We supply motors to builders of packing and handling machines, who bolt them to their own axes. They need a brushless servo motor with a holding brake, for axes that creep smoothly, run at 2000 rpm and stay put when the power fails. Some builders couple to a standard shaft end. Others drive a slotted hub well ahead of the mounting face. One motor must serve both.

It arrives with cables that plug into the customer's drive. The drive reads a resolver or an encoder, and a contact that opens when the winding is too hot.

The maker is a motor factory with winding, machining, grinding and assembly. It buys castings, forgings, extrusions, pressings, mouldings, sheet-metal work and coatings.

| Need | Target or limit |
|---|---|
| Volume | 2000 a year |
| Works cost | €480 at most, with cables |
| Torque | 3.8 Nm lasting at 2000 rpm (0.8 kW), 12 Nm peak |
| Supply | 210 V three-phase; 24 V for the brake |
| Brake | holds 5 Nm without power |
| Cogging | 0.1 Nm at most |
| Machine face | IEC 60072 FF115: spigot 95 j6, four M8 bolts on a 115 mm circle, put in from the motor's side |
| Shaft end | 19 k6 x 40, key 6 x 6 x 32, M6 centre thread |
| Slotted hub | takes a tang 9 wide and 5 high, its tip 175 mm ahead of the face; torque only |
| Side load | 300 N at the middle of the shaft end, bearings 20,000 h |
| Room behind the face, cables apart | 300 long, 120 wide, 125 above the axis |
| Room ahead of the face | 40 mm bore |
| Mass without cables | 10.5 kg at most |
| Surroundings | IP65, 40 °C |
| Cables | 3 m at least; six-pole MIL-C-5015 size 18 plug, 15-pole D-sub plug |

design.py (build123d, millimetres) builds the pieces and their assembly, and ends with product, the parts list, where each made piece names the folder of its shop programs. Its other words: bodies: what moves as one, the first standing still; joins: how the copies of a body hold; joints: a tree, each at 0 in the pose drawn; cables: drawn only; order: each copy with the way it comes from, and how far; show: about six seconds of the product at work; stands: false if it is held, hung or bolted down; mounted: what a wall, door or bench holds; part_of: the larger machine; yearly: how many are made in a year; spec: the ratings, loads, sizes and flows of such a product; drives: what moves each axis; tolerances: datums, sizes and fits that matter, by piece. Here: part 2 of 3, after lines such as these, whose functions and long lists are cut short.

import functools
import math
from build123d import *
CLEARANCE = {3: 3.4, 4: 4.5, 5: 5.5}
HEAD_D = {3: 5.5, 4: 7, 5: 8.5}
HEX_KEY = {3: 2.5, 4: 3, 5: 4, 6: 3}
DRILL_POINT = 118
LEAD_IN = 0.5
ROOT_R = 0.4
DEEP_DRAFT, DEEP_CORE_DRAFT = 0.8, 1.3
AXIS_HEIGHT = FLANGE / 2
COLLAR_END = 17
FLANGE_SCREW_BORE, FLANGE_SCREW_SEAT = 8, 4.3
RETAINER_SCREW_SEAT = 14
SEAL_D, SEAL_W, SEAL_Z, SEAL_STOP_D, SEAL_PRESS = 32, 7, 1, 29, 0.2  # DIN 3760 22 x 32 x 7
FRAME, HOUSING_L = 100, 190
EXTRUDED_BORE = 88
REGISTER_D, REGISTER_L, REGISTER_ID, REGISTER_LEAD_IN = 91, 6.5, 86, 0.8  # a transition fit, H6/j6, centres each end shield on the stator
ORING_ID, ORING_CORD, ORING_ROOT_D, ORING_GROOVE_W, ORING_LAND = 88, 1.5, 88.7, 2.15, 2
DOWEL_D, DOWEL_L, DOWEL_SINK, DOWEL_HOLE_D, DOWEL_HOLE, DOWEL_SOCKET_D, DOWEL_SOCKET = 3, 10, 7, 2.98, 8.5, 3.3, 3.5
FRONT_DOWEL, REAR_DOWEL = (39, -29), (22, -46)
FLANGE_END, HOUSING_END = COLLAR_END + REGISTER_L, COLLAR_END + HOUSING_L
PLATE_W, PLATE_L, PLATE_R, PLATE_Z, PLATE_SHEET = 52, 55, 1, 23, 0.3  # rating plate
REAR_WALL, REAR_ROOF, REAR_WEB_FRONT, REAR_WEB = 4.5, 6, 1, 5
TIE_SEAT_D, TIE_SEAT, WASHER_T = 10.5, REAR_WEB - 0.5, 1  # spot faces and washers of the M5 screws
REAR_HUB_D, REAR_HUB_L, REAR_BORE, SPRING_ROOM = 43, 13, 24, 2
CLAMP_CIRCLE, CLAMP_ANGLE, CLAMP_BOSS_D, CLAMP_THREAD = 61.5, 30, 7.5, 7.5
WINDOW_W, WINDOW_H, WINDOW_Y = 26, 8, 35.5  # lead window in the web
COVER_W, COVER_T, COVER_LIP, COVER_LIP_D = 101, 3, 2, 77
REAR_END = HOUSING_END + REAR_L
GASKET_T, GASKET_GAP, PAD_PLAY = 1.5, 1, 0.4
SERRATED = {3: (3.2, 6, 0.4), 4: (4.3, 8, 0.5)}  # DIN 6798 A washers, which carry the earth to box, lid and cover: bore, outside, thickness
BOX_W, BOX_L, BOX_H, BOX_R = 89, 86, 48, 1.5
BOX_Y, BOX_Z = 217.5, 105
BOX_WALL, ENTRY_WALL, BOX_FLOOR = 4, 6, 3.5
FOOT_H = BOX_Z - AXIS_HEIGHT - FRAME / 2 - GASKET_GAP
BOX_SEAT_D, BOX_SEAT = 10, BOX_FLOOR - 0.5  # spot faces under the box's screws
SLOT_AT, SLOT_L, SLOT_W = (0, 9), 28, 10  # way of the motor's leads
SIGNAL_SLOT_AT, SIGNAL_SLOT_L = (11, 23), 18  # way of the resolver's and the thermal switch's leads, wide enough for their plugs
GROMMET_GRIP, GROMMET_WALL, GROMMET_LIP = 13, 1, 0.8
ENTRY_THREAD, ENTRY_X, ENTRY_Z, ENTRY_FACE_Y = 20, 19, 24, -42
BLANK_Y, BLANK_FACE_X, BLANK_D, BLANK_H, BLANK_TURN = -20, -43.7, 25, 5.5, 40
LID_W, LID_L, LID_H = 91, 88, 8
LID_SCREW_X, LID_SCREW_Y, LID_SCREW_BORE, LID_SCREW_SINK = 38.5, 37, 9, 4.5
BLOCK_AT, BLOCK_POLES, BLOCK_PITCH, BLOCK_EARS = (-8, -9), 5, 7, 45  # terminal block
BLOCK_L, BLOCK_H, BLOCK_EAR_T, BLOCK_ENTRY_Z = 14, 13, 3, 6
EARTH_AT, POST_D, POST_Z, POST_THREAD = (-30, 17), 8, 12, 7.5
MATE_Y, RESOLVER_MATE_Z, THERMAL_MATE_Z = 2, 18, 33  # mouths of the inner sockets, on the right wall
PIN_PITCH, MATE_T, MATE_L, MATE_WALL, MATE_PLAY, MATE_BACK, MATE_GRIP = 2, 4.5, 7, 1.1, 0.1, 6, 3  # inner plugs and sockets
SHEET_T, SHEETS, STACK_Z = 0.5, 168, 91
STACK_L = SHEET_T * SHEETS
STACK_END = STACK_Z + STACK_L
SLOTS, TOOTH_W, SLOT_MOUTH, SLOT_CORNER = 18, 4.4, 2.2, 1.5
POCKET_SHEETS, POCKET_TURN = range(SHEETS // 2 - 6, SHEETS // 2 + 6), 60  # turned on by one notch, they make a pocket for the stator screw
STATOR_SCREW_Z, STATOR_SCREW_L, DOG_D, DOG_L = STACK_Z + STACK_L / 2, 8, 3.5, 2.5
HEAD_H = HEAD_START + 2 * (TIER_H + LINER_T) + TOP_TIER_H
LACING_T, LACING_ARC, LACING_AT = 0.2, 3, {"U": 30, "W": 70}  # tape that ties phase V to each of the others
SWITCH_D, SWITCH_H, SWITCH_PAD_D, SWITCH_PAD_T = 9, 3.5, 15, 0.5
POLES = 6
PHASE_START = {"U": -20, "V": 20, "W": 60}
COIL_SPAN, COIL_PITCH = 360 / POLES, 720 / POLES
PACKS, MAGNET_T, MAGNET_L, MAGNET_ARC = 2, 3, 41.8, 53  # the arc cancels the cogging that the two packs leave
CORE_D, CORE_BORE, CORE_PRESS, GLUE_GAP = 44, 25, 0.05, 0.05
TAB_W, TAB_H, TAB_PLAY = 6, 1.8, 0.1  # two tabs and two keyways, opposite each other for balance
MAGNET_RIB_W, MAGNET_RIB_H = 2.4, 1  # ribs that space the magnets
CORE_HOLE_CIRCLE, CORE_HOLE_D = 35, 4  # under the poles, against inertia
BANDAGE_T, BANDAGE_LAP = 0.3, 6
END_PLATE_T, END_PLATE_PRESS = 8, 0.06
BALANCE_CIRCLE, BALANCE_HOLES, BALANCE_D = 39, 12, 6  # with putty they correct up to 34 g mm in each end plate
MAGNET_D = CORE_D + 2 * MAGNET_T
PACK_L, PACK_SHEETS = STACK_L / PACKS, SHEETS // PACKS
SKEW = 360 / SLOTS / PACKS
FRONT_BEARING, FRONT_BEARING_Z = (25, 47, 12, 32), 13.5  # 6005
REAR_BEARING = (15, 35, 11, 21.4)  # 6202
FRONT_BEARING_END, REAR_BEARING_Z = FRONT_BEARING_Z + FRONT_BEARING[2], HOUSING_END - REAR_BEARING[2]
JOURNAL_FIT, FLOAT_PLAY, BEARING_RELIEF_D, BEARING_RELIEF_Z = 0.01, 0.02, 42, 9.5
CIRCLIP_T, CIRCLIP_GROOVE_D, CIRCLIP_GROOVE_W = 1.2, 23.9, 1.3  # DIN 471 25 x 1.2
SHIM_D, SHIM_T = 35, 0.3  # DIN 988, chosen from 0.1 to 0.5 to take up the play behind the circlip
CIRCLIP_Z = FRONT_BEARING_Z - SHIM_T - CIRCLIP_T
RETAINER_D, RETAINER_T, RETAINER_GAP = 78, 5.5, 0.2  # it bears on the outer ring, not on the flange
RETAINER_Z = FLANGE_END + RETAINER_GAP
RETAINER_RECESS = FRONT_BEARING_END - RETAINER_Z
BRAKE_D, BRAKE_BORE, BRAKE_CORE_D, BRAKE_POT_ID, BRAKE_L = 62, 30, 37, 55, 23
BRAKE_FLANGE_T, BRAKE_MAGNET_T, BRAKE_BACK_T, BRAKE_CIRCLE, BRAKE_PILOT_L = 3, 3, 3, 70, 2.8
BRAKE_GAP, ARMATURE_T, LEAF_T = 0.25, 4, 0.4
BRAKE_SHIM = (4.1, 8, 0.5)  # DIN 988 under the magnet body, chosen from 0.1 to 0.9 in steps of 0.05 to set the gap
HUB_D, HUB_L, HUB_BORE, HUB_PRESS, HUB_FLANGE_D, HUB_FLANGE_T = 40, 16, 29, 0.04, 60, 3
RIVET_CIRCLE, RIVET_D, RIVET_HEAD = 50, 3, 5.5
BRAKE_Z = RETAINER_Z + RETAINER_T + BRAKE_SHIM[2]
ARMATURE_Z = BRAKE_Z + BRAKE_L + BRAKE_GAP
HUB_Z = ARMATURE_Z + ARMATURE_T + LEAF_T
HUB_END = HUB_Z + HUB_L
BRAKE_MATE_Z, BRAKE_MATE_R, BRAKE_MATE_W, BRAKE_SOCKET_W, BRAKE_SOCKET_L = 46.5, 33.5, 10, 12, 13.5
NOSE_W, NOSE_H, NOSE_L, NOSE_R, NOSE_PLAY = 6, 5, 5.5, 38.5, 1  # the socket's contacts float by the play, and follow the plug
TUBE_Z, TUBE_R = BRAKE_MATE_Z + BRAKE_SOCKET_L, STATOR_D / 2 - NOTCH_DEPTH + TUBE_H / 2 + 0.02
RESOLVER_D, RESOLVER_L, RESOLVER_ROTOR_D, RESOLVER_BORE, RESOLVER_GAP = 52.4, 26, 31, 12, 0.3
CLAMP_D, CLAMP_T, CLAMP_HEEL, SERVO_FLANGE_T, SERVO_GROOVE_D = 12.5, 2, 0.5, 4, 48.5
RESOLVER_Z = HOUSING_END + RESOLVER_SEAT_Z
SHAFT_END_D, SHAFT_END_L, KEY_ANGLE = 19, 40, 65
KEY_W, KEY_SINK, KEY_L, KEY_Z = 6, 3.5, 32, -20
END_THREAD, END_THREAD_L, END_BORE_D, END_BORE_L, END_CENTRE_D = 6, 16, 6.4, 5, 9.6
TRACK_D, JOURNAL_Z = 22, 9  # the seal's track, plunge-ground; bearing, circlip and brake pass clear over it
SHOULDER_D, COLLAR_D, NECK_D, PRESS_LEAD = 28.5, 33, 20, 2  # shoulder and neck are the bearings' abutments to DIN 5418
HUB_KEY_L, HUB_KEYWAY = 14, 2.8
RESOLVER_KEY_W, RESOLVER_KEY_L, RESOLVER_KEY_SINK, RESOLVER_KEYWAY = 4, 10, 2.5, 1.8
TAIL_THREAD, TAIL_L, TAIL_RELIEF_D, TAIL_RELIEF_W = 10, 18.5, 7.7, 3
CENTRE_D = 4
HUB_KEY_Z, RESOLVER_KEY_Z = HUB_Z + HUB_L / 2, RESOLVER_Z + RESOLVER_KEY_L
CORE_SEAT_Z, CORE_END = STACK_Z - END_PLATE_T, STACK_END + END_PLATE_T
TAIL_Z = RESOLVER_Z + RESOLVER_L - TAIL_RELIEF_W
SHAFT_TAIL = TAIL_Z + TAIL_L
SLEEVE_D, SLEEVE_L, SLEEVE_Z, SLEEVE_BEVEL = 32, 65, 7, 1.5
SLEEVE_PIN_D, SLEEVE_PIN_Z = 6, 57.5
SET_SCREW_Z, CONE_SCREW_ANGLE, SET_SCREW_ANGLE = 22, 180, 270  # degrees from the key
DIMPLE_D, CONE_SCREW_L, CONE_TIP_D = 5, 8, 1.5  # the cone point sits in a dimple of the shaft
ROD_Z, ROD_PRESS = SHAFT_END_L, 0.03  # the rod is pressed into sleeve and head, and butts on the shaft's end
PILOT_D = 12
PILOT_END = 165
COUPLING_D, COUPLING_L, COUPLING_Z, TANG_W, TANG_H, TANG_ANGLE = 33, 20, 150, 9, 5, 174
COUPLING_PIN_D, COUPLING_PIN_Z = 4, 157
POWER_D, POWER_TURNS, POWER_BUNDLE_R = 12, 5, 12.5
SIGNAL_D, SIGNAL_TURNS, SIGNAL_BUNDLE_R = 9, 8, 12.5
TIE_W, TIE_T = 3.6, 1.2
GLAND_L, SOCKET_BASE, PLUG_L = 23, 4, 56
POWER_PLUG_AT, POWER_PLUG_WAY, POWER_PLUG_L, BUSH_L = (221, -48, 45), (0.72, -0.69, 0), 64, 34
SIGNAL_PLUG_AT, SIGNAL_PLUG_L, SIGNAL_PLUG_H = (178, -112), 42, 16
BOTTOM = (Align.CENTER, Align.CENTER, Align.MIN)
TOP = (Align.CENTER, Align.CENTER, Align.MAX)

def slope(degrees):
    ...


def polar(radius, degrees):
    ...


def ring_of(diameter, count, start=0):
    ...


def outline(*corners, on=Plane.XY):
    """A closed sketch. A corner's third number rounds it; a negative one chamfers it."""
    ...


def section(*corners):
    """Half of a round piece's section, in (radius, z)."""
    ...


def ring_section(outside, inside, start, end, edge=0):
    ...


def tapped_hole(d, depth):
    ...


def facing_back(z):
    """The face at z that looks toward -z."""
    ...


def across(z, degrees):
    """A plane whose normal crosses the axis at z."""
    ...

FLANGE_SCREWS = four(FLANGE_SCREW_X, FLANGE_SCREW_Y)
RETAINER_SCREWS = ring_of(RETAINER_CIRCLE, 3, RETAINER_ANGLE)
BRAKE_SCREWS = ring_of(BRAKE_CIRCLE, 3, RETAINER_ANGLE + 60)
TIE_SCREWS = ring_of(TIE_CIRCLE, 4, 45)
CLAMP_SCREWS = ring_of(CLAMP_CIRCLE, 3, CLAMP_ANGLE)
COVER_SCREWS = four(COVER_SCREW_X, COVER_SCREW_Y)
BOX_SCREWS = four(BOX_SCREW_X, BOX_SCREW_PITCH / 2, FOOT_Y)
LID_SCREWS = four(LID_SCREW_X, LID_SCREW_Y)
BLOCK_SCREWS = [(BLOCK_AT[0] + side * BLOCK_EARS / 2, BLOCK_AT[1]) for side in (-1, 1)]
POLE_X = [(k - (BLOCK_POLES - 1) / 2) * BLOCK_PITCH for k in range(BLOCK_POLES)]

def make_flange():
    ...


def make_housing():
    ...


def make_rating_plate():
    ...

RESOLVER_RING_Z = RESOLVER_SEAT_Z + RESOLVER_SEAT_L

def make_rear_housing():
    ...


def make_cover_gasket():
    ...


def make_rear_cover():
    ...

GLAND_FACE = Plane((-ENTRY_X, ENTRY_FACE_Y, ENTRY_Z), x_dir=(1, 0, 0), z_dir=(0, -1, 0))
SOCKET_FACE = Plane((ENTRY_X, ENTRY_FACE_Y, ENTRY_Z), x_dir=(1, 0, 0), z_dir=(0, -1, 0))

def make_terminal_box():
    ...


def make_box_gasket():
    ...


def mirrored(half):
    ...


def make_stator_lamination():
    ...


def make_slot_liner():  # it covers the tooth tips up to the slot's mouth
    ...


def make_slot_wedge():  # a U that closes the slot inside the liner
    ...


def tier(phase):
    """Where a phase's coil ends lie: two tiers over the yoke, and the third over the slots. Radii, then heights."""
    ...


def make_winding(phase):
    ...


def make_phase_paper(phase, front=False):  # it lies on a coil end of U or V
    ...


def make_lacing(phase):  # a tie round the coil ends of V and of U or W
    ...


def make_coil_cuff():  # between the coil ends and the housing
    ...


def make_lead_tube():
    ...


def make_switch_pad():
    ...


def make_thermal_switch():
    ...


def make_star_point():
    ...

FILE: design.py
# ---------------------------------------------------------------- rotor

END_SEAT_D, FRONT_JOURNAL, REAR_JOURNAL = SHAFT_END_D + JOURNAL_FIT, FRONT_BEARING[0] + JOURNAL_FIT, REAR_BEARING[0] + JOURNAL_FIT
HUB_SEAT_D, CORE_SEAT_D, RESOLVER_SEAT_D = HUB_BORE + HUB_PRESS, CORE_BORE + CORE_PRESS, RESOLVER_BORE - 0.02
SHAFT_FRONT = [(END_SEAT_D / 2, -SHAFT_END_L, -1), (END_SEAT_D / 2, 0, ROOT_R), (TRACK_D / 2 - 0.3, 0), (TRACK_D / 2, 1),
               (TRACK_D / 2, JOURNAL_Z, ROOT_R), (FRONT_JOURNAL / 2, JOURNAL_Z, -LEAD_IN), (FRONT_JOURNAL / 2, FRONT_BEARING_END, ROOT_R),
               (SHOULDER_D / 2, FRONT_BEARING_END), (SHOULDER_D / 2, HUB_Z - PRESS_LEAD), (HUB_SEAT_D / 2, HUB_Z),
               (HUB_SEAT_D / 2, HUB_END, ROOT_R), (COLLAR_D / 2, HUB_END, -LEAD_IN)]
SHAFT_REAR = [(COLLAR_D / 2, CORE_SEAT_Z, -LEAD_IN), (CORE_SEAT_D / 2, CORE_SEAT_Z, ROOT_R), (CORE_SEAT_D / 2, CORE_END),
              (CORE_SEAT_D / 2 - LEAD_IN, CORE_END + PRESS_LEAD), (NECK_D / 2, CORE_END + PRESS_LEAD, 1),
              (NECK_D / 2, REAR_BEARING_Z, -0.3), (REAR_JOURNAL / 2, REAR_BEARING_Z, ROOT_R), (REAR_JOURNAL / 2, RESOLVER_Z, -0.3),
              (RESOLVER_SEAT_D / 2, RESOLVER_Z, ROOT_R), (RESOLVER_SEAT_D / 2, TAIL_Z, -0.3)]
SHAFT_THREAD = [(TAIL_RELIEF_D / 2, TAIL_Z), (TAIL_RELIEF_D / 2, TAIL_Z + TAIL_RELIEF_W), (TAIL_THREAD / 2, TAIL_Z + TAIL_RELIEF_W), (TAIL_THREAD / 2, SHAFT_TAIL, -1)]
CENTRE_DEPTH = CENTRE_D / 2 / slope(30)
END_CENTRE = [(END_BORE_D / 2, END_BORE_L - SHAFT_END_L), (END_BORE_D / 2, (END_CENTRE_D - END_BORE_D) / 2 / slope(30) - SHAFT_END_L), (END_CENTRE_D / 2, -SHAFT_END_L)]
CORE_KEYWAY_START, CORE_KEYWAY_END = STACK_Z - TAB_W / 2 - 0.5, CORE_END + PRESS_LEAD + TAB_W / 2 + 0.5
CORE_KEYWAY = (CORE_BORE, TAB_H + 0.4, (CORE_KEYWAY_START + CORE_KEYWAY_END) / 2, CORE_KEYWAY_END - CORE_KEYWAY_START, TAB_W)
KEYWAYS = {"sleeve": (SHAFT_END_D, KEY_SINK, KEY_Z, KEY_L, KEY_W),  # seat, depth, middle, length, width
           "brake hub": (HUB_BORE, KEY_SINK, HUB_KEY_Z, HUB_KEY_L, KEY_W),
           "rotor core": CORE_KEYWAY,
           "resolver": (RESOLVER_BORE, RESOLVER_KEY_SINK, RESOLVER_KEY_Z, RESOLVER_KEY_L, RESOLVER_KEY_W)}
DIMPLE_FLOOR = (SHAFT_END_D - DIMPLE_D) / 2


def make_shaft():  # keyways toward +x, and the core's second one opposite
    with BuildPart() as shaft:
        revolve(section((0, END_BORE_L - SHAFT_END_L + END_BORE_D / 2 / slope(DRILL_POINT / 2)), *END_CENTRE, *SHAFT_FRONT, *SHAFT_REAR, *SHAFT_THREAD,
                        (CENTRE_D / 2, SHAFT_TAIL), (0, SHAFT_TAIL - CENTRE_DEPTH)), Axis.Z)
        with Locations(facing_back(-SHAFT_END_L)):
            add(tapped_hole(END_THREAD, END_THREAD_L), mode=Mode.SUBTRACT)
        revolve(ring_section(COLLAR_D, CIRCLIP_GROOVE_D, CIRCLIP_Z, CIRCLIP_Z + CIRCLIP_GROOVE_W), Axis.Z, mode=Mode.SUBTRACT)
        for angle, keyways in ((0, KEYWAYS.values()), (180, [CORE_KEYWAY])):
            for seat_d, depth, middle, length, width in keyways:
                with BuildSketch(across(middle, angle).offset(seat_d / 2 - depth)):
                    SlotOverall(length, width)
                extrude(amount=KEY_W, mode=Mode.SUBTRACT)
        with Locations(across(-SET_SCREW_Z, CONE_SCREW_ANGLE).offset(DIMPLE_FLOOR)):
            Cone(0, DIMPLE_D, DIMPLE_D, align=BOTTOM, mode=Mode.SUBTRACT)
    return shaft.part


CORE_HOLES = ring_of(CORE_HOLE_CIRCLE, POLES, SKEW / 2)


def make_rotor_lamination():  # its poles stand half the skew off its tabs
    with BuildPart() as lamination:
        with BuildSketch():
            Circle(CORE_D / 2)
            with PolarLocations(CORE_D / 2, POLES, (SKEW + COIL_SPAN) / 2):
                RectangleRounded(2 * MAGNET_RIB_H, MAGNET_RIB_W, 0.3)
            Circle(CORE_BORE / 2, mode=Mode.SUBTRACT)
            with PolarLocations(CORE_BORE / 2, 2):
                RectangleRounded(2 * TAB_H, TAB_W - TAB_PLAY, 0.3)
            with Locations(*CORE_HOLES):
                Circle(CORE_HOLE_D / 2, mode=Mode.SUBTRACT)
        extrude(amount=SHEET_T)
    return lamination.part


END_PLATE_BORE = CORE_SEAT_D - END_PLATE_PRESS
BALANCE_PLACES = ring_of(BALANCE_CIRCLE, BALANCE_HOLES)


def make_end_plate():  # the holes take balancing putty
    with BuildPart() as plate:
        revolve(ring_section(MAGNET_D, END_PLATE_BORE, 0, END_PLATE_T, LEAD_IN), Axis.Z)
        with Locations(*BALANCE_PLACES):
            Hole(BALANCE_D / 2)
    return plate.part


def make_magnet():
    with BuildPart() as magnet:
        revolve(ring_section(MAGNET_D, CORE_D + 2 * GLUE_GAP, -MAGNET_L / 2, MAGNET_L / 2).rotate(Axis.Z, -MAGNET_ARC / 2), Axis.Z, MAGNET_ARC)
    return magnet.part


def make_bandage():
    with BuildPart() as bandage:
        revolve(ring_section(MAGNET_D + 2 * BANDAGE_T, MAGNET_D + 2 * GLUE_GAP, -BANDAGE_LAP, STACK_L + BANDAGE_LAP), Axis.Z)
    return bandage.part


RETAINER_BORE = [((FRONT_BEARING[1] + 0.05) / 2, 0, -0.3), ((FRONT_BEARING[1] + 0.05) / 2, RETAINER_RECESS, ROOT_R), (BEARING_RELIEF_D / 2, RETAINER_RECESS),
                 (BEARING_RELIEF_D / 2, RETAINER_T, -LEAD_IN)]


def make_bearing_retainer():
    with BuildPart() as retainer:
        revolve(section(*RETAINER_BORE, (RETAINER_D / 2, RETAINER_T, -LEAD_IN), (RETAINER_D / 2, 0, -LEAD_IN)), Axis.Z)
        with Locations(*RETAINER_SCREWS):
            Hole(5 / 2)
        with Locations(*BRAKE_SCREWS):
            Hole(4 / 2)
    return retainer.part


def make_resolver_clamp():  # it stands on its heel, toward +x, and its toe presses the resolver's flange
    with BuildPart() as clamp:
        revolve(ring_section(CLAMP_D, CLEARANCE[3], 0, CLAMP_HEEL + CLAMP_T), Axis.Z)
        with Locations((2, 0)):
            Box(CLAMP_D, CLAMP_D, CLAMP_HEEL, align=(Align.MAX, Align.CENTER, Align.MIN), mode=Mode.SUBTRACT)
    return clamp.part


# ---------------------------------------------------------------- extension

SLEEVE_PIN, SLEEVE_SCREW = SLEEVE_PIN_Z - SLEEVE_Z, SET_SCREW_Z - SLEEVE_Z
ROD_D, PILOT_FIT = SHAFT_END_D + ROD_PRESS, PILOT_D + ROD_PRESS
ROD_L, ROD_SHOULDER = PILOT_END - ROD_Z, COUPLING_Z - ROD_Z
ROD_OUTLINE = [(ROD_D / 2, 0, -1), (ROD_D / 2, ROD_SHOULDER, -0.3), (PILOT_FIT / 2, ROD_SHOULDER, ROOT_R), (PILOT_FIT / 2, ROD_L, -1)]
ROD_HOLES = [(SLEEVE_PIN_D, SLEEVE_PIN_Z - ROD_Z, 90), (COUPLING_PIN_D, COUPLING_PIN_Z - ROD_Z, TANG_ANGLE - KEY_ANGLE)]  # diameter, z, angle


def make_sleeve():  # keyway toward +x, 6 P9: the key has no play in it
    with BuildPart() as sleeve:
        revolve(section((SHAFT_END_D / 2, 0, -LEAD_IN), (SLEEVE_D / 2, 0, -1), (SLEEVE_D / 2, SLEEVE_L, -SLEEVE_BEVEL), (SHAFT_END_D / 2, SLEEVE_L, -LEAD_IN)), Axis.Z)
        Box(SHAFT_END_D / 2 + HUB_KEYWAY, KEY_W, SLEEVE_L, align=(Align.MIN, Align.CENTER, Align.MIN), mode=Mode.SUBTRACT)
        with Locations(across(SLEEVE_PIN, 90)):
            Hole(SLEEVE_PIN_D / 2)
        with Locations(across(SLEEVE_SCREW, CONE_SCREW_ANGLE), across(SLEEVE_SCREW, SET_SCREW_ANGLE)):
            Cylinder(6 / 2, SLEEVE_D, align=BOTTOM, mode=Mode.SUBTRACT)  # M6 for the set screws
    return sleeve.part


def make_rod():
    with BuildPart() as rod:
        revolve(section((0, 0), *ROD_OUTLINE, (CENTRE_D / 2, ROD_L), (0, ROD_L - CENTRE_DEPTH)), Axis.Z)  # centre hole
        for d, z, angle in ROD_HOLES:
            with Locations(across(z, angle)):
                Hole(d / 2)
    return rod.part


def make_coupling_head():  # tang along x
    top = COUPLING_L + TANG_H
    with BuildPart() as head:
        revolve(section((PILOT_D / 2, 0, -LEAD_IN), (COUPLING_D / 2, 0, -LEAD_IN), (COUPLING_D / 2, top, -0.3), (PILOT_D / 2, top)), Axis.Z)
        with Locations(*[(0, side * (TANG_W + COUPLING_D) / 2, COUPLING_L) for side in (1, -1)]):
            Box(2 * COUPLING_D, COUPLING_D, TANG_H, align=BOTTOM, mode=Mode.SUBTRACT)
        with Locations(across(COUPLING_PIN_Z - COUPLING_Z, 0)):
            Hole(COUPLING_PIN_D / 2)
    return head.part


# ---------------------------------------------------------------- bought units: brake and resolver

def make_brake_inner_pole():
    with BuildPart() as pole:
        pilot = BEARING_RELIEF_D / 2 - 0.02
        revolve(section((BRAKE_BORE / 2, -BRAKE_PILOT_L), (pilot, -BRAKE_PILOT_L, -0.3), (pilot, 0), (RETAINER_D / 2, 0), (RETAINER_D / 2, BRAKE_FLANGE_T, -0.3),
                        (BRAKE_CORE_D / 2, BRAKE_FLANGE_T), (BRAKE_CORE_D / 2, BRAKE_L), (BRAKE_BORE / 2, BRAKE_L)), Axis.Z)
        with Locations(*BRAKE_SCREWS):
            Hole(CLEARANCE[4] / 2)
    return pole.part


def make_brake_magnet():
    with BuildPart() as magnet:
        revolve(ring_section(BRAKE_D - 1, BRAKE_CORE_D + 3, 0, BRAKE_MAGNET_T), Axis.Z)
    return magnet.part


BRAKE_POT_Z = BRAKE_FLANGE_T + BRAKE_MAGNET_T
BRAKE_COIL_Z = BRAKE_POT_Z + BRAKE_BACK_T
BRAKE_LEAD_Z = BRAKE_COIL_Z + 3


def make_brake_outer_pole():
    with BuildPart() as pole:
        revolve(section((BRAKE_CORE_D / 2 + 0.5, BRAKE_POT_Z), (BRAKE_D / 2, BRAKE_POT_Z, -0.3), (BRAKE_D / 2, BRAKE_L, -0.3), (BRAKE_POT_ID / 2, BRAKE_L),
                        (BRAKE_POT_ID / 2, BRAKE_COIL_Z), (BRAKE_CORE_D / 2 + 0.5, BRAKE_COIL_Z)), Axis.Z)
        with Locations(across(BRAKE_LEAD_Z, 90)):
            Cylinder(2.5, BRAKE_D, align=BOTTOM, mode=Mode.SUBTRACT)
    return pole.part


def make_brake_coil():
    with BuildPart() as coil:
        revolve(ring_section(BRAKE_POT_ID - 0.1, BRAKE_CORE_D + 0.1, BRAKE_COIL_Z, BRAKE_L - 1, 0.5), Axis.Z)
    return coil.part


def make_brake_armature():
    with BuildPart() as armature:
        revolve(ring_section(BRAKE_D, BRAKE_BORE, 0, ARMATURE_T, 0.3), Axis.Z)
        with Locations(*ring_of(RIVET_CIRCLE, 3)):
            Hole(RIVET_D / 2)
            Cylinder(RIVET_HEAD / 2 + 0.25, ARMATURE_T - HUB_FLANGE_T / 2, align=BOTTOM, mode=Mode.SUBTRACT)
        with Locations(*ring_of(RIVET_CIRCLE, 3, 60)):
            Hole(RIVET_HEAD / 2 + 0.5)
    return armature.part


def make_brake_spring():
    with BuildPart() as spring:
        with BuildSketch():
            Circle(RIVET_CIRCLE / 2 + 5)
            Circle(RIVET_CIRCLE / 2 - 5, mode=Mode.SUBTRACT)
            with Locations(*ring_of(RIVET_CIRCLE, 6)):
                Circle(RIVET_D / 2, mode=Mode.SUBTRACT)
        extrude(amount=LEAF_T)
    return spring.part


def make_brake_rivet():  # z = 0 is the spring's free side
    grip = LEAF_T + HUB_FLANGE_T / 2
    with BuildPart() as rivet:
        revolve(section((0, -1.2), (RIVET_HEAD / 2, -1.2, 0.5), (RIVET_HEAD / 2, 0), (RIVET_D / 2, 0), (RIVET_D / 2, grip), (RIVET_HEAD / 2, grip),
                        (RIVET_HEAD / 2, grip + 1.2, 0.5), (0, grip + 1.2)), Axis.Z)
    return rivet.part


def make_brake_hub():  # z = 0 bears on the spring
    with BuildPart() as hub:
        revolve(section((HUB_BORE / 2, 0, -LEAD_IN), (HUB_FLANGE_D / 2, 0), (HUB_FLANGE_D / 2, HUB_FLANGE_T, -0.3), (HUB_D / 2, HUB_FLANGE_T, 0.8),
                        (HUB_D / 2, HUB_L, -LEAD_IN), (HUB_BORE / 2, HUB_L, -LEAD_IN)), Axis.Z)
        Box(HUB_BORE / 2 + HUB_KEYWAY, KEY_W, HUB_L, align=(Align.MIN, Align.CENTER, Align.MIN), mode=Mode.SUBTRACT)
        with Locations(*[(x, y, HUB_FLANGE_T) for x, y in ring_of(RIVET_CIRCLE, 3, 60)]):
            CounterBoreHole(RIVET_D / 2, RIVET_HEAD / 2 + 0.25, HUB_FLANGE_T / 2)
        with Locations(*ring_of(RIVET_CIRCLE, 3)):
            Hole(RIVET_HEAD / 2 + 0.5)
    return hub.part


def brake_nose(play=0):
    """The section of the brake's plug; a bevelled corner keys it."""
    x, low, high = NOSE_W / 2 + play, NOSE_R - NOSE_H / 2 - play, NOSE_R + NOSE_H / 2 + play
    return outline((x, low, -1.5), (x, high), (-x, high), (-x, low), on=Plane.XY.offset(BRAKE_MATE_Z - 0.5))


def make_brake_plug():  # it stands on the outer pole, over the coil's leads
    start = BRAKE_Z + BRAKE_POT_Z + 0.5
    with BuildPart() as plug:
        with BuildSketch(Plane.XY.offset(start)):
            Rectangle(BRAKE_MATE_W, NOSE_R + NOSE_H / 2 + 0.5, align=(Align.CENTER, Align.MIN))
            Circle(BRAKE_D / 2, mode=Mode.SUBTRACT)
        extrude(amount=BRAKE_MATE_Z - 0.5 - start)
        extrude(brake_nose(), NOSE_L + 0.5)
        chamfer(plug.edges().group_by(Axis.Z)[-1], 0.8)
    return plug.part


def make_brake_socket():  # its back fits the housing's bore
    with BuildPart() as socket:
        with BuildSketch(Plane.XY.offset(BRAKE_MATE_Z)):
            with Locations((0, BRAKE_MATE_R)):
                Rectangle(BRAKE_SOCKET_W, BRAKE_MATE_R, align=(Align.CENTER, Align.MIN))
            Circle(EXTRUDED_BORE / 2 - GLUE_GAP, mode=Mode.INTERSECT)
        extrude(amount=BRAKE_SOCKET_L)
        extrude(brake_nose(NOSE_PLAY), NOSE_L + 1.5, mode=Mode.SUBTRACT)
        chamfer(socket.faces().sort_by(Axis.Z)[0].inner_wires()[0].edges(), 0.6)
    return socket.part


def make_resolver_stator():
    r, groove, bore = RESOLVER_D / 2, SERVO_GROOVE_D / 2, RESOLVER_ROTOR_D / 2 + RESOLVER_GAP
    with BuildPart() as stator:
        revolve(section((bore, 2), (r - 4, 2), (r - 4, 0), (r, 0, -LEAD_IN), (r, SERVO_FLANGE_T), (groove, SERVO_FLANGE_T), (groove, SERVO_FLANGE_T + CLAMP_T + 0.5),
                        (r, SERVO_FLANGE_T + CLAMP_T + 0.5), (r, RESOLVER_L, -LEAD_IN), (r - 4, RESOLVER_L), (r - 4, RESOLVER_L - 2), (bore, RESOLVER_L - 2)), Axis.Z)
    return stator.part


def make_resolver_rotor():
    r, hub = RESOLVER_ROTOR_D / 2, RESOLVER_BORE / 2 + 4
    with BuildPart() as rotor:
        revolve(section((RESOLVER_BORE / 2, 0, -LEAD_IN), (hub, 0), (hub, 2), (r, 2, -LEAD_IN), (r, 12), (r - 2, 12), (r - 2, 15), (r, 15), (r, RESOLVER_L - 2, -LEAD_IN),
                        (hub, RESOLVER_L - 2), (hub, RESOLVER_L), (RESOLVER_BORE / 2, RESOLVER_L)), Axis.Z)
        Box(RESOLVER_BORE / 2 + RESOLVER_KEYWAY, RESOLVER_KEY_W, RESOLVER_L, align=(Align.MIN, Align.CENTER, Align.MIN), mode=Mode.SUBTRACT)
    return rotor.part


# ---------------------------------------------------------------- standard parts

def hexagon(across_flats, z=0):
    return outline(*ring_of(across_flats / math.cos(math.pi / 6), 6), on=Plane.XY.offset(z))


def make_cap_screw(d, length):  # ISO 4762
    with BuildPart() as screw:
        revolve(section((0, -length), (d / 2, -length, -0.12 * d), (d / 2, 0), (HEAD_D[d] / 2, 0), (HEAD_D[d] / 2, d, -0.09 * d), (0, d)), Axis.Z)
        extrude(hexagon(HEX_KEY[d], d), -0.55 * d, mode=Mode.SUBTRACT)
    return screw.part


def make_set_screw(d, length):  # ISO 4026
    with BuildPart() as screw:
        revolve(section((0, -length), (d / 2, -length, -0.1 * d), (d / 2, 0), (0, 0)), Axis.Z)
        extrude(hexagon(HEX_KEY[d]), -0.39 * length, mode=Mode.SUBTRACT)
    return screw.part


def make_cone_screw():  # ISO 4027 M6
    with BuildPart() as screw:
        revolve(section((0, -CONE_SCREW_L), (6 / 2, -CONE_SCREW_L, (CONE_TIP_D - 6) / 2), (6 / 2, 0), (0, 0)), Axis.Z)
        extrude(hexagon(HEX_KEY[6]), -3, mode=Mode.SUBTRACT)
    return screw.part


def make_stator_screw():  # ISO 4028, with a dog point
    shoulder = DOG_L - STATOR_SCREW_L
    with BuildPart() as screw:
        revolve(section((0, -STATOR_SCREW_L), (DOG_D / 2, -STATOR_SCREW_L), (DOG_D / 2, shoulder), (5 / 2, shoulder, -0.5), (5 / 2, 0), (0, 0)), Axis.Z)
        extrude(hexagon(2.5), -3, mode=Mode.SUBTRACT)
    return screw.part


def make_washer(bore, outside, thickness):
    with BuildPart() as washer:
        revolve(ring_section(outside, bore, 0, thickness), Axis.Z)
    return washer.part


def make_serrated_washer(bore, outside, thickness):  # DIN 6798 A, pressed flat
    with BuildPart() as washer:
        revolve(ring_section(outside, bore, 0, thickness), Axis.Z)
        with PolarLocations(outside / 2, 10):
            Box((outside - bore) / 2, 0.3, thickness, align=BOTTOM, mode=Mode.SUBTRACT)
    return washer.part


def make_tail_nut():  # ISO 7040 M10, self-locking
    with BuildPart() as nut:
        extrude(hexagon(16), 11.4)
        revolve(section((TAIL_THREAD / 2, 0), (8, 0), (9.3, 1), (9.3, 7.4), (8, 8.4), (7.5, 8.4), (7.5, 11.4, -1.1), (TAIL_THREAD / 2, 11.4)), Axis.Z, mode=Mode.INTERSECT)
    return nut.part


def make_dowel():  # ISO 2338
    with BuildPart() as dowel:
        Cylinder(DOWEL_D / 2, DOWEL_L, align=BOTTOM)
        chamfer(dowel.edges().filter_by(GeomType.CIRCLE), 0.3)
    return dowel.part


def make_spring_pin(d, length):  # ISO 8752, about its middle
    with BuildPart() as pin:
        revolve(section((0.3 * d, -length / 2), (d / 2, -length / 2, -0.08 * d), (d / 2, length / 2, -0.08 * d), (0.3 * d, length / 2)), Axis.Z)
        Box(d, 0.08 * d, length, align=(Align.MIN, Align.CENTER, Align.CENTER), mode=Mode.SUBTRACT)
    return pin.part


def make_key(length, width=KEY_W):  # DIN 6885 A, standing on x = 0
    with BuildPart() as key:
        with BuildSketch(Plane.YZ):
            SlotOverall(length, width, rotation=90)
        extrude(amount=width)
    return key.part


def ball_track(bore, outside):
    """The radius of a bearing's ring of balls, and of one ball."""
    return (bore + outside) / 4, (outside - bore) * 0.15


def make_inner_ring(bore, outside, width, shoulder):
    track, ball = ball_track(bore, outside)
    with BuildPart() as ring:
        revolve(section((bore / 2, 0, 0.6), (shoulder / 2, 0), (shoulder / 2, width), (bore / 2, width, 0.6)), Axis.Z)
        with Locations((0, 0, width / 2)):
            Torus(track, ball + 0.05, mode=Mode.SUBTRACT)
    return ring.part


def make_outer_ring(bore, outside, width, shoulder):
    track, ball = ball_track(bore, outside)
    r, land, lip = outside / 2, 2 * track - shoulder / 2, shoulder / 2 + 0.1
    with BuildPart() as ring:
        revolve(section((lip, 0.3), (land, 0.3), (land, 0), (r, 0, 0.6), (r, width, 0.6), (land, width), (land, width - 0.3), (lip, width - 0.3),
                        (lip, width - 1.3), (land, width - 1.3), (land, 1.3), (lip, 1.3)), Axis.Z)
        with Locations((0, 0, width / 2)):
            Torus(track, ball)
    return ring.part


def make_circlip():  # DIN 471
    with BuildPart() as clip:
        with BuildSketch():
            with Locations((-0.7, 0)):
                Circle(CIRCLIP_GROOVE_D / 2 + 2.3)
            with Locations(*[(CIRCLIP_GROOVE_D / 2 + 1.9, y) for y in (3, -3)]):
                Circle(2.2)
                Circle(1, mode=Mode.SUBTRACT)
            Circle(CIRCLIP_GROOVE_D / 2, mode=Mode.SUBTRACT)
            Rectangle(SEAL_D, 2, align=(Align.MIN, Align.CENTER), mode=Mode.SUBTRACT)
        extrude(amount=CIRCLIP_T)
    return clip.part


def make_wave_spring():  # three waves, free height 3.2
    inner, outer, strip, steps = 14, 17, 0.4, 18
    swing = (SPRING_ROOM - strip) / 2 + 0.1
    with BuildPart() as spring:
        for half in (0, 180):
            angles = [half + k * 180 / steps for k in range(steps + 1)]
            heights = [SPRING_ROOM / 2 + swing * math.cos(math.radians(3 * a)) for a in angles]
            loft([ring_section(2 * outer, 2 * inner, z - strip / 2, z + strip / 2).rotate(Axis.Z, a) for a, z in zip(angles, heights)])
    return spring.part

def make_o_ring():  # stretched into its groove
    with BuildPart() as ring:
        Torus((ORING_ROOT_D + REGISTER_D) / 4, ORING_CORD / 2)
    return ring.part


def make_shaft_seal():  # DIN 3760 A, its open side toward the oil of the driven machine
    r, lip = (SEAL_D + SEAL_PRESS) / 2, TRACK_D / 2
    with BuildPart() as seal:
        revolve(section((r, 0, -0.3), (r, SEAL_W, -LEAD_IN), (lip + 1, SEAL_W), (lip + 1, 4), (lip - 0.2, 2.2), (lip - 0.2, 1.8), (lip + 0.8, 0.8), (lip + 2.4, 0.8),
                        (lip + 2.4, SEAL_W - 2), (r - 1.6, SEAL_W - 2), (r - 1.6, 0)), Axis.Z)
        with Locations((0, 0, 1.8)):
            Torus(lip + 2.2, 0.8)  # garter spring
    return seal.part


# ---------------------------------------------------------------- cable fittings; z = 0 bears on the box

ENTRY_L = 6


def entry_thread():
    return [(ENTRY_THREAD / 2, -ENTRY_L, -0.7), (ENTRY_THREAD / 2, 0)]


def make_gland():  # M20 x 1.5, for screened cable
    with BuildPart() as gland:
        extrude(hexagon(25), 5.5)
        extrude(hexagon(24, 8.5), 8)
        revolve(section((0, 0), (14.2, 0), (14.2, 4.7), (12.6, 5.5), (12.1, 8.5), (13.3, 9.5), (13.3, 15.5), (11.8, 16.5), (0, 16.5)), Axis.Z, mode=Mode.INTERSECT)
        revolve(section((7, -ENTRY_L), *entry_thread(), (11, 0), (11, GLAND_L - 1, 1.5), (8.5, GLAND_L - 1), (8.5, 10), (7, 10)), Axis.Z)
        revolve(section((0, 0), (7, 0), (7, 10), (8.5, 10), (8.5, GLAND_L), (0, GLAND_L)), Axis.Z, mode=Mode.SUBTRACT)
    return gland.part


def make_gland_insert():
    with BuildPart() as insert:
        revolve(section((POWER_D / 2, 10), (8.5, 10), (8.5, GLAND_L - 1), (7.2, GLAND_L + 1.5), (POWER_D / 2, GLAND_L + 1.5)), Axis.Z)
    return insert.part


def make_blanking_plug():  # M20 x 1.5
    with BuildPart() as plug:
        revolve(section((0, 0), (7, 0), (7, -ENTRY_L), *entry_thread(), (BLANK_D / 2, 0), (BLANK_D / 2, BLANK_H - 1, 0.8), (6, BLANK_H, 20), (0, BLANK_H)), Axis.Z)
        with Locations((0, 0, BLANK_H)):
            Box(14, 1.6, 2.5, align=TOP, mode=Mode.SUBTRACT)
    return plug.part


def make_feedback_socket():  # M23, 12 poles, on an M20 x 1.5 thread
    with BuildPart() as socket:
        revolve(section((0, -ENTRY_L + 1), (8, -ENTRY_L + 1), (8, -ENTRY_L), *entry_thread(), (13.5, 0), (13.5, SOCKET_BASE, -LEAD_IN), (11.5, SOCKET_BASE),
                        (11.5, 19, -LEAD_IN), (9.5, 19), (9.5, 9), (0, 9)), Axis.Z)
        with Locations((0, 9.2, 9)):
            Box(1.8, 1.6, 9, align=BOTTOM)  # key
        with PolarLocations(25 / 2, 2):
            Box(2, 20, SOCKET_BASE, align=(Align.MIN, Align.CENTER, Align.MIN), mode=Mode.SUBTRACT)  # spanner flats
    return socket.part


def make_feedback_plug():  # M23, straight; z = 0 is the coupling ring's edge
    ring_l, body_r, nose_r, bore = 17, 12, 8.5, SIGNAL_D / 2 + 1.5
    grooves = [corner for z in (ring_l + 0.2, ring_l + 4, ring_l + 8) for corner in ((body_r, z), (body_r - 0.4, z + 0.4), (body_r, z + 0.8))]
    with BuildPart() as plug:
        revolve(section((11.5, 0), (13, 0, -LEAD_IN), (13, ring_l, -0.3), (body_r, ring_l), *grooves, (body_r, 39, 55), (nose_r, PLUG_L, 0.8), (bore, PLUG_L),
                        (bore, PLUG_L - 12), (0, PLUG_L - 12), (0, 5), (9.4, 5), (9.4, 15), (11.5, 15)), Axis.Z)
        with Locations((0, 0, 2)):
            with PolarLocations(13.9, 18):
                Cylinder(1.3, ring_l - 7, align=BOTTOM, mode=Mode.SUBTRACT)
        with Locations((0, 9.2, 5)):
            Box(2, 2, 9.5, align=BOTTOM, mode=Mode.SUBTRACT)  # keyway
    return plug.part


def make_plug_grommet():
    with BuildPart() as grommet:
        revolve(ring_section(SIGNAL_D + 3, SIGNAL_D, PLUG_L - 12, PLUG_L - 0.5), Axis.Z)
    return grommet.part


def make_power_plug():  # MIL-C-5015 size 18 with saddle clamp; z = 0 is its mouth
    saddle_z, ear = POWER_PLUG_L - 5, 14.5
    with BuildPart() as plug:
        revolve(section((0, 4), (11.5, 4), (11.5, 0), (13, 0), (13, 12), (14.5, 12), (14.5, 2), (16.5, 2, -0.8), (16.5, 8), (15.8, 8.5), (15.8, 10), (17, 10.5), (17, 17),
                        (15.8, 17.5), (15.8, 19.5), (17, 20), (17, 23, -0.8), (14, 23), (14, 25), (15.5, 25, -0.5), (15.5, 36, -0.5), (13.5, 36), (13.5, 38),
                        (16.5, 38, -1), (16.5, 50, -1.5), (12, 50), (12, POWER_PLUG_L - 10), (0, POWER_PLUG_L - 10)), Axis.Z)
        for radius, count, start, length in ((17.4, 36, 11, 5.5), (15.9, 30, 26.5, 8), (17.1, 12, 40, 8)):
            with Locations((0, 0, start)):
                with PolarLocations(radius, count):
                    Box(1.6, 1, length, align=BOTTOM, mode=Mode.SUBTRACT)
        with BuildSketch(Plane.XY.offset(POWER_PLUG_L - 10)):
            Circle(13)
            RectangleRounded(11, 2 * ear + 9, 2)
            Circle(10, mode=Mode.SUBTRACT)
        extrude(amount=10)
        with Locations(*[Plane((0, y, saddle_z), z_dir=(1, 0, 0)) for y in (ear, -ear)]):
            Cylinder(3.5, 17)
            with Locations((0, 0, 8.5), (0, 0, -8.5)):
                Box(8, 1, 2.4, mode=Mode.SUBTRACT)
        with Locations((0, 0, POWER_PLUG_L - 10)):
            Cylinder(10, 10, align=BOTTOM, mode=Mode.SUBTRACT)
            with Locations((0, ear, 0), (0, -ear, 0)):
                Box(1.5, 12, 10, align=BOTTOM, mode=Mode.SUBTRACT)
        with Locations((0, 0, 4)):
            with PolarLocations(6.5, 6):
                Cylinder(0.8, 3.5, align=TOP)  # pins
    return plug.part


def make_cable_bush():
    start, end = POWER_PLUG_L - 10, POWER_PLUG_L + BUSH_L
    with BuildPart() as bush:
        revolve(section((POWER_D / 2, start), (10, start), (10, POWER_PLUG_L + 4, 10), (8.3, end, 1), (POWER_D / 2, end)), Axis.Z)
    return bush.part


def make_signal_plug():  # D-sub 15 in its hood, lying flat; the cable enters at x = 0
    with BuildPart() as plug:
        extrude(outline(*mirrored([(0, 8, 2), (12, 8, 3), (24, 20, 3), (SIGNAL_PLUG_L, 20, 1)])), SIGNAL_PLUG_H)
        with BuildSketch(Plane.YZ.offset(SIGNAL_PLUG_L)) as shell:
            with Locations((0, SIGNAL_PLUG_H / 2)):
                Trapezoid(26, 9, 80)
            fillet(shell.vertices(), 2)
        extrude(amount=6)
        with Locations(Plane.YZ):
            with Locations((0, SIGNAL_PLUG_H / 2)):
                Hole(SIGNAL_D / 2, 10)
    return plug.part


def make_cable_tie(inside):
    with BuildPart() as tie:
        revolve(ring_section(inside + 2 * TIE_T, inside, -TIE_W / 2, TIE_W / 2), Axis.Z)
        with Locations((inside / 2 + 2.5, 0)):
            Box(4.5, 5.5, 6)
    return tie.part


def make_terminal_block():
    width = BLOCK_POLES * BLOCK_PITCH + 1
    with BuildPart() as block:
        Box(width, BLOCK_L, BLOCK_H, align=BOTTOM)
        with BuildSketch():
            SlotOverall(BLOCK_EARS + POST_D, POST_D)
            with GridLocations(BLOCK_EARS, 1, 2, 1):
                Circle(CLEARANCE[3] / 2, mode=Mode.SUBTRACT)
        extrude(amount=BLOCK_EAR_T)
        with Locations(*[(x, side * BLOCK_L / 4, BLOCK_H) for x in POLE_X for side in (1, -1)]):
            Hole(2.2, 2.5)
            Box(4, 0.8, 7, mode=Mode.SUBTRACT)
        with Locations(*[Plane((x, side * BLOCK_L / 2, BLOCK_ENTRY_Z), z_dir=(0, side, 0)) for x in POLE_X for side in (1, -1)]):
            Hole(1.7, 5)
    return block.part


MATE_AXIS = MATE_WALL + MATE_PLAY + MATE_T / 2


def mate_section(poles, play=0):
    """The section of an inner plug; a bevelled corner keys it."""
    x, low, high = poles * PIN_PITCH / 2 + 0.9 + play, MATE_AXIS - MATE_T / 2 - play, MATE_AXIS + MATE_T / 2 + play
    return outline((x, low, -1), (x, high), (-x, high), (-x, low))


def make_inner_socket(poles):  # its foot is y = 0, its mouth z = 0
    with BuildPart() as socket:
        Box(poles * PIN_PITCH + 1.8 + 2 * (MATE_WALL + MATE_PLAY), 2 * MATE_AXIS, MATE_L + MATE_BACK, align=(Align.CENTER, Align.MIN, Align.MAX))
        extrude(mate_section(poles, MATE_PLAY), -MATE_L, mode=Mode.SUBTRACT)
        with Locations((0, MATE_AXIS, -MATE_L / 2)):
            Box(3, MATE_T, 2.5, align=(Align.CENTER, Align.MIN, Align.MAX), mode=Mode.SUBTRACT)
    return socket.part


def make_inner_plug(poles):  # its barb catches in the socket's window
    top, catch = MATE_AXIS + MATE_T / 2, -MATE_L / 2 - MATE_PLAY
    with BuildPart() as plug:
        extrude(mate_section(poles), -MATE_L)
        chamfer(plug.edges().group_by(Axis.Z)[0], 0.3)
        extrude(mate_section(poles), MATE_GRIP)
        extrude(outline((top, catch), (top, catch - 2), (top + MATE_PLAY + 0.35, catch), on=Plane.YZ), 1.3, both=True)
    return plug.part


def make_grommet(length, width, grip):  # for a slot; its collar lies on z = 0, and its barb catches behind the wall
    r, bore, straight = width / 2, width / 2 - GROMMET_WALL, (length - width) / 2
    wall = section((bore, -grip - 1.2), (r - 0.3, -grip - 1.2), (r + GROMMET_LIP, -grip), (r, -grip), (r, 0), (r + GROMMET_LIP, 0), (r + GROMMET_LIP, 1), (bore, 1, 0.5))
    with BuildPart() as half:
        revolve(wall.rotate(Axis.Z, -90).moved(Pos(straight, 0)), Axis((straight, 0, 0), (0, 0, 1)), 180)
        extrude(wall.rotate(Axis.Z, 90).moved(Pos(straight, 0)), 2 * straight, dir=(-1, 0, 0))
    with BuildPart() as grommet:
        with PolarLocations(0, 2):
            add(half.part)
    return grommet.part


LUG_T, LUG_L = 0.8, 13


def make_earth_lug():  # DIN 46234 ring lug, its barrel toward -y
    with BuildPart() as lug:
        with BuildSketch():
            Circle(4)
            Rectangle(3, LUG_L, align=(Align.CENTER, Align.MAX))
            Circle(2.15, mode=Mode.SUBTRACT)
        extrude(amount=LUG_T)
        with BuildSketch(Plane.XZ.offset(LUG_L)):
            with Locations((0, 2.1)):
                Circle(2)
                Circle(1.2, mode=Mode.SUBTRACT)
        extrude(amount=-6)
    return lug.part


# ---------------------------------------------------------------- places

MOTOR = Plane((0, 0, AXIS_HEIGHT), x_dir=(-1, 0, 0), z_dir=(0, 1, 0)).location
FORWARD = Plane((0, 0, AXIS_HEIGHT), x_dir=(1, 0, 0), z_dir=(0, -1, 0)).location
BOX = Location((0, BOX_Y, BOX_Z))
FLIP = Rotation(180, 0, 0)


def back(z, at=(0, 0), turn=0):
    return MOTOR * Location((*at, z), (0, 0, turn))


def on_shaft(z, turn=0, at=(0, 0)):
    return back(z, turn=180 - KEY_ANGLE + turn) * Location(at)


def ahead(z, turn):
    return FORWARD * Location((0, 0, z), (0, 0, turn))


def in_box(at, z):
    return BOX * Location((*at, z))


def bundle(coil, degrees, out=0, up=0):
    """A point of a cable's coil, so far outside and above the middle of its bundle."""
    (x, y), radius, height, rise = coil
    dx, dy = polar(radius + out, degrees)
    return Vector(x + dx, y + dy, height + up + rise * math.cos(math.radians(degrees - 60)))


def round_bundle(coil, degrees):
    way = bundle(coil, degrees + 1) - bundle(coil, degrees - 1)
    return Plane(bundle(coil, degrees), x_dir=way.cross(Vector(0, 0, 1)), z_dir=way).location


def at_both_ends(turn):
    """A place on the front coil ends, and its twin on the rear ones."""
    return [back(STACK_Z, turn=turn) * FLIP, back(STACK_END, turn=turn)]


def in_pack(pack, z):
    """A place in a pack of the rotor; the second pack lies turned over."""
    return on_shaft(STACK_END - z) * FLIP if pack else on_shaft(STACK_Z + z)


def on_box_wall(z):
    wall = BOX_W / 2 - BOX_WALL - (BOX_H - z) * slope(DEEP_CORE_DRAFT)
    return BOX * Plane((wall, MATE_Y, z), x_dir=(-slope(DEEP_CORE_DRAFT), 0, -1), z_dir=(0, 1, 0)).location


def sleeve_screw(degrees, top):
    return ahead(0, KEY_ANGLE) * across(SET_SCREW_Z, degrees).offset(top).location


HEAD_FACE = STACK_END + HEAD_H
SWITCH_ANGLE, STAR_ANGLE, STAR_R, HEAD_MIDDLE = 210, 160, 39.7, 33.2
SWITCH = back(HEAD_FACE + SWITCH_PAD_T, polar(HEAD_MIDDLE, SWITCH_ANGLE), SWITCH_ANGLE - 90)
STAR = back(STACK_END + tier("V")[3], polar(STAR_R, STAR_ANGLE), STAR_ANGLE + 90)
COIL_TURNS = [k * COIL_PITCH for k in range(POLES // 2)]
MAGNET_PLACES = [on_shaft(STACK_Z + (pack + 0.5) * PACK_L, k * COIL_SPAN + (0.5 - pack) * SKEW) for pack in range(PACKS) for k in range(POLES)]
RESOLVER_MATE, THERMAL_MATE = on_box_wall(RESOLVER_MATE_Z), on_box_wall(THERMAL_MATE_Z)
GLAND, SOCKET = BOX * GLAND_FACE.location, BOX * SOCKET_FACE.location
PLUG = SOCKET * Location((0, 0, SOCKET_BASE + 0.5))
POWER_PLUG = Plane(POWER_PLUG_AT, x_dir=Vector(0, 0, 1).cross(Vector(POWER_PLUG_WAY)), z_dir=POWER_PLUG_WAY).location
SIGNAL_PLUG = Location((*SIGNAL_PLUG_AT, 0), (0, 0, -20))
GASKET_SINK = (GASKET_T - GASKET_GAP) / 2
ORING_Z = ORING_LAND + ORING_GROOVE_W / 2
LEAF_Z = ARMATURE_Z + ARMATURE_T
TIE_SEATS = [back(HOUSING_END + TIE_SEAT, at) for at in TIE_SCREWS]
COVER_SEATS = [back(REAR_END + GASKET_GAP + COVER_T, at) for at in COVER_SCREWS]
BOX_SEATS = [in_box(at, BOX_SEAT) for at in BOX_SCREWS]
LID_SEATS = [in_box(at, BOX_H + GASKET_GAP + LID_H - LID_SCREW_SINK) for at in LID_SCREWS]
RETAINER_SEATS = [back(RETAINER_SCREW_SEAT, at) * FLIP for at in RETAINER_SCREWS]

if __name__ == "__main__":
    stator_lamination, rotor_lamination, magnet = make_stator_lamination(), make_rotor_lamination(), make_magnet()
    liner, wedge, end_plate, o_ring, dowel = make_slot_liner(), make_slot_wedge(), make_end_plate(), make_o_ring(), make_dowel()
    clamp, rivet, cuff = make_resolver_clamp(), make_brake_rivet(), make_coil_cuff()
    tie_washer, retainer_washer, brake_shim = make_washer(5.3, 10, WASHER_T), make_washer(5.3, 9, WASHER_T), make_washer(*BRAKE_SHIM)
    serrated_3, serrated_4 = make_serrated_washer(*SERRATED[3]), make_serrated_washer(*SERRATED[4])
    front_paper_u, rear_paper_u, front_paper_v, rear_paper_v = (make_phase_paper(phase, front) for phase in "UV" for front in (True, False))
    lacing_u, lacing_w = make_lacing("U"), make_lacing("W")
    m3x8, m3x10, m4x8, m4x10, m4x12, m4x25, m5x16, m5x25 = (make_cap_screw(*size) for size in ((3, 8), (3, 10), (4, 8), (4, 10), (4, 12), (4, 25), (5, 16), (5, 25)))
    power_tie, signal_tie = make_cable_tie(2 * POWER_BUNDLE_R + POWER_D - 1), make_cable_tie(2 * SIGNAL_BUNDLE_R + SIGNAL_D - 1)
    assembly = Compound(children=[
        back(COLLAR_END) * make_housing(),  # Housing-1
        back(0) * make_flange(),  # Flange-1
        back(HOUSING_END) * make_rear_housing(),  # Rear housing-1
        back(REAR_END - GASKET_SINK) * make_cover_gasket(),  # Cover gasket-1
        back(REAR_END + GASKET_GAP) * make_rear_cover(),  # Rear cover-1
        Location((0, PLATE_Z + PLATE_L / 2, AXIS_HEIGHT + FRAME / 2)) * make_rating_plate(),  # Rating plate-1
        *[back(z) * o_ring for z in (COLLAR_END + ORING_Z, HOUSING_END - ORING_Z)],  # O-ring
        *[back(z, at) * dowel for z, at in ((COLLAR_END + DOWEL_SINK - DOWEL_L, FRONT_DOWEL), (HOUSING_END - DOWEL_SINK, REAR_DOWEL))],  # Dowel
        *[back(FLANGE_SCREW_SEAT, at) * FLIP * m4x25 for at in FLANGE_SCREWS],  # Flange screw
        *[seat * tie_washer for seat in TIE_SEATS],  # Tie washer
        *[seat * Pos(Z=WASHER_T) * m5x25 for seat in TIE_SEATS],  # Tie screw
        *[seat * serrated_3 for seat in COVER_SEATS],  # Cover washer
        *[seat * Pos(Z=SERRATED[3][2]) * m3x10 for seat in COVER_SEATS],  # Cover screw
        *[back(STACK_Z + k * SHEET_T, turn=POCKET_TURN if k in POCKET_SHEETS else 0) * stator_lamination for k in range(SHEETS)],  # Stator lamination
        MOTOR * across(STATOR_SCREW_Z, 270).offset(FRAME / 2).location * make_stator_screw(),  # Stator screw-1
        *[back(STACK_Z, turn=k * 360 / SLOTS) * liner for k in range(SLOTS)],  # Slot liner
        *[back(STACK_Z, turn=k * 360 / SLOTS) * wedge for k in range(SLOTS)],  # Slot wedge
        back(STACK_Z) * make_winding("U"),  # Winding U-1
        back(STACK_Z) * make_winding("V"),  # Winding V-1
        back(STACK_Z) * make_winding("W"),  # Winding W-1
        *[back(STACK_Z, turn=PHASE_START["U"] + turn) * front_paper_u for turn in COIL_TURNS],  # Front paper U
        *[back(STACK_END, turn=PHASE_START["U"] + turn) * rear_paper_u for turn in COIL_TURNS],  # Rear paper U
        *[back(STACK_Z, turn=PHASE_START["V"] + turn) * front_paper_v for turn in COIL_TURNS],  # Front paper V
        *[back(STACK_END, turn=PHASE_START["V"] + turn) * rear_paper_v for turn in COIL_TURNS],  # Rear paper V
        *[end * lacing_u for turn in COIL_TURNS for end in at_both_ends(LACING_AT["U"] + turn)],  # Lacing U
        *[end * lacing_w for turn in COIL_TURNS for end in at_both_ends(LACING_AT["W"] + turn)],  # Lacing W
        *[end * cuff for end in (back(STACK_Z) * Rotation(0, 180, 0), back(STACK_END))],  # Coil cuff
        SWITCH * Pos(Z=-SWITCH_PAD_T) * make_switch_pad(),  # Switch pad-1
        SWITCH * make_thermal_switch(),  # Thermal switch-1
        STAR * make_star_point(),  # Star point-1
        back(TUBE_Z, (0, TUBE_R)) * make_lead_tube(),  # Lead tube-1
        back(0) * make_brake_socket(),  # Brake socket-1
        on_shaft(0) * make_shaft(),  # Shaft-1
        *[in_pack(pack, k * SHEET_T) * rotor_lamination for pack in range(PACKS) for k in range(PACK_SHEETS)],  # Rotor lamination
        *[on_shaft(z) * end_plate for z in (CORE_SEAT_Z, STACK_END)],  # End plate
        *[place * magnet for place in MAGNET_PLACES],  # Magnet
        on_shaft(STACK_Z) * make_bandage(),  # Bandage-1
        on_shaft(KEY_Z, at=(SHAFT_END_D / 2 - KEY_SINK, 0)) * make_key(KEY_L),  # Shaft key-1
        on_shaft(HUB_KEY_Z, at=(HUB_BORE / 2 - KEY_SINK, 0)) * make_key(HUB_KEY_L),  # Hub key-1
        on_shaft(RESOLVER_KEY_Z, at=(RESOLVER_BORE / 2 - RESOLVER_KEY_SINK, 0)) * make_key(RESOLVER_KEY_L, RESOLVER_KEY_W),  # Resolver key-1
        on_shaft(FRONT_BEARING_Z) * make_inner_ring(*FRONT_BEARING),  # Front bearing inner ring-1
        back(FRONT_BEARING_Z) * make_outer_ring(*FRONT_BEARING),  # Front bearing outer ring-1
        on_shaft(REAR_BEARING_Z) * make_inner_ring(*REAR_BEARING),  # Rear bearing inner ring-1
        back(REAR_BEARING_Z) * make_outer_ring(*REAR_BEARING),  # Rear bearing outer ring-1
        on_shaft(FRONT_BEARING_Z - SHIM_T) * make_washer(FRONT_BEARING[0] + 0.1, SHIM_D, SHIM_T),  # Shim-1
        on_shaft(CIRCLIP_Z) * make_circlip(),  # Circlip-1
        back(HOUSING_END) * make_wave_spring(),  # Wave spring-1
        back(SEAL_Z) * make_shaft_seal(),  # Shaft seal-1
        back(RETAINER_Z) * make_bearing_retainer(),  # Bearing retainer-1
        *[seat * retainer_washer for seat in RETAINER_SEATS],  # Retainer washer
        *[seat * Pos(Z=WASHER_T) * m5x16 for seat in RETAINER_SEATS],  # Retainer screw
        *[back(RETAINER_Z + RETAINER_T, at) * brake_shim for at in BRAKE_SCREWS],  # Brake shim
        back(BRAKE_Z) * make_brake_inner_pole(),  # Brake inner pole-1
        back(BRAKE_Z + BRAKE_FLANGE_T) * make_brake_magnet(),  # Brake magnet-1
        back(BRAKE_Z) * make_brake_outer_pole(),  # Brake outer pole-1
        back(BRAKE_Z) * make_brake_coil(),  # Brake coil-1
        back(0) * make_brake_plug(),  # Brake plug-1
        *[back(BRAKE_Z + BRAKE_FLANGE_T, at) * m4x10 for at in BRAKE_SCREWS],  # Brake screw
        on_shaft(ARMATURE_Z) * make_brake_armature(),  # Brake armature-1
        on_shaft(LEAF_Z) * make_brake_spring(),  # Brake spring-1
        on_shaft(HUB_Z) * make_brake_hub(),  # Brake hub-1
        *[on_shaft(LEAF_Z, at=at) * rivet for at in ring_of(RIVET_CIRCLE, 3, 60)],  # Brake rivet
        *[on_shaft(LEAF_Z + LEAF_T, at=at) * FLIP * rivet for at in ring_of(RIVET_CIRCLE, 3)],  # Brake rivet
        back(RESOLVER_Z) * make_resolver_stator(),  # Resolver stator-1
        on_shaft(RESOLVER_Z) * make_resolver_rotor(),  # Resolver rotor-1
        *[back(HOUSING_END + RESOLVER_RING_Z, at, CLAMP_ANGLE + 120 * k) * clamp for k, at in enumerate(CLAMP_SCREWS)],  # Resolver clamp
        *[back(HOUSING_END + RESOLVER_RING_Z + CLAMP_HEEL + CLAMP_T, at) * m3x8 for at in CLAMP_SCREWS],  # Clamp screw
        on_shaft(RESOLVER_Z + RESOLVER_L) * make_washer(10.5, 20, 2),  # Tail washer-1
        on_shaft(RESOLVER_Z + RESOLVER_L + 2) * make_tail_nut(),  # Tail nut-1
        in_box((0, 0), -FOOT_H - GASKET_GAP - GASKET_SINK) * make_box_gasket(),  # Box gasket-1
        BOX * make_terminal_box(),  # Terminal box-1
        *[seat * serrated_4 for seat in BOX_SEATS],  # Box washer
        *[seat * Pos(Z=SERRATED[4][2]) * m4x12 for seat in BOX_SEATS],  # Box screw
        back(HOUSING_END + REAR_WEB, (0, WINDOW_Y)) * make_grommet(WINDOW_W, WINDOW_H, REAR_WEB - REAR_WEB_FRONT),  # Window grommet-1
        in_box(SLOT_AT, BOX_FLOOR) * make_grommet(SLOT_L, SLOT_W, GROMMET_GRIP),  # Slot grommet-1
        in_box(SIGNAL_SLOT_AT, BOX_FLOOR) * make_grommet(SIGNAL_SLOT_L, SLOT_W, GROMMET_GRIP),  # Lead grommet-1
        in_box(BLOCK_AT, POST_Z) * make_terminal_block(),  # Terminal block-1
        *[in_box(at, POST_Z + BLOCK_EAR_T) * m3x8 for at in BLOCK_SCREWS],  # Block screw
        in_box(EARTH_AT, POST_Z) * make_earth_lug(),  # Earth lug-1
        in_box(EARTH_AT, POST_Z + LUG_T) * make_washer(4.3, 9, 0.8),  # Earth washer-1
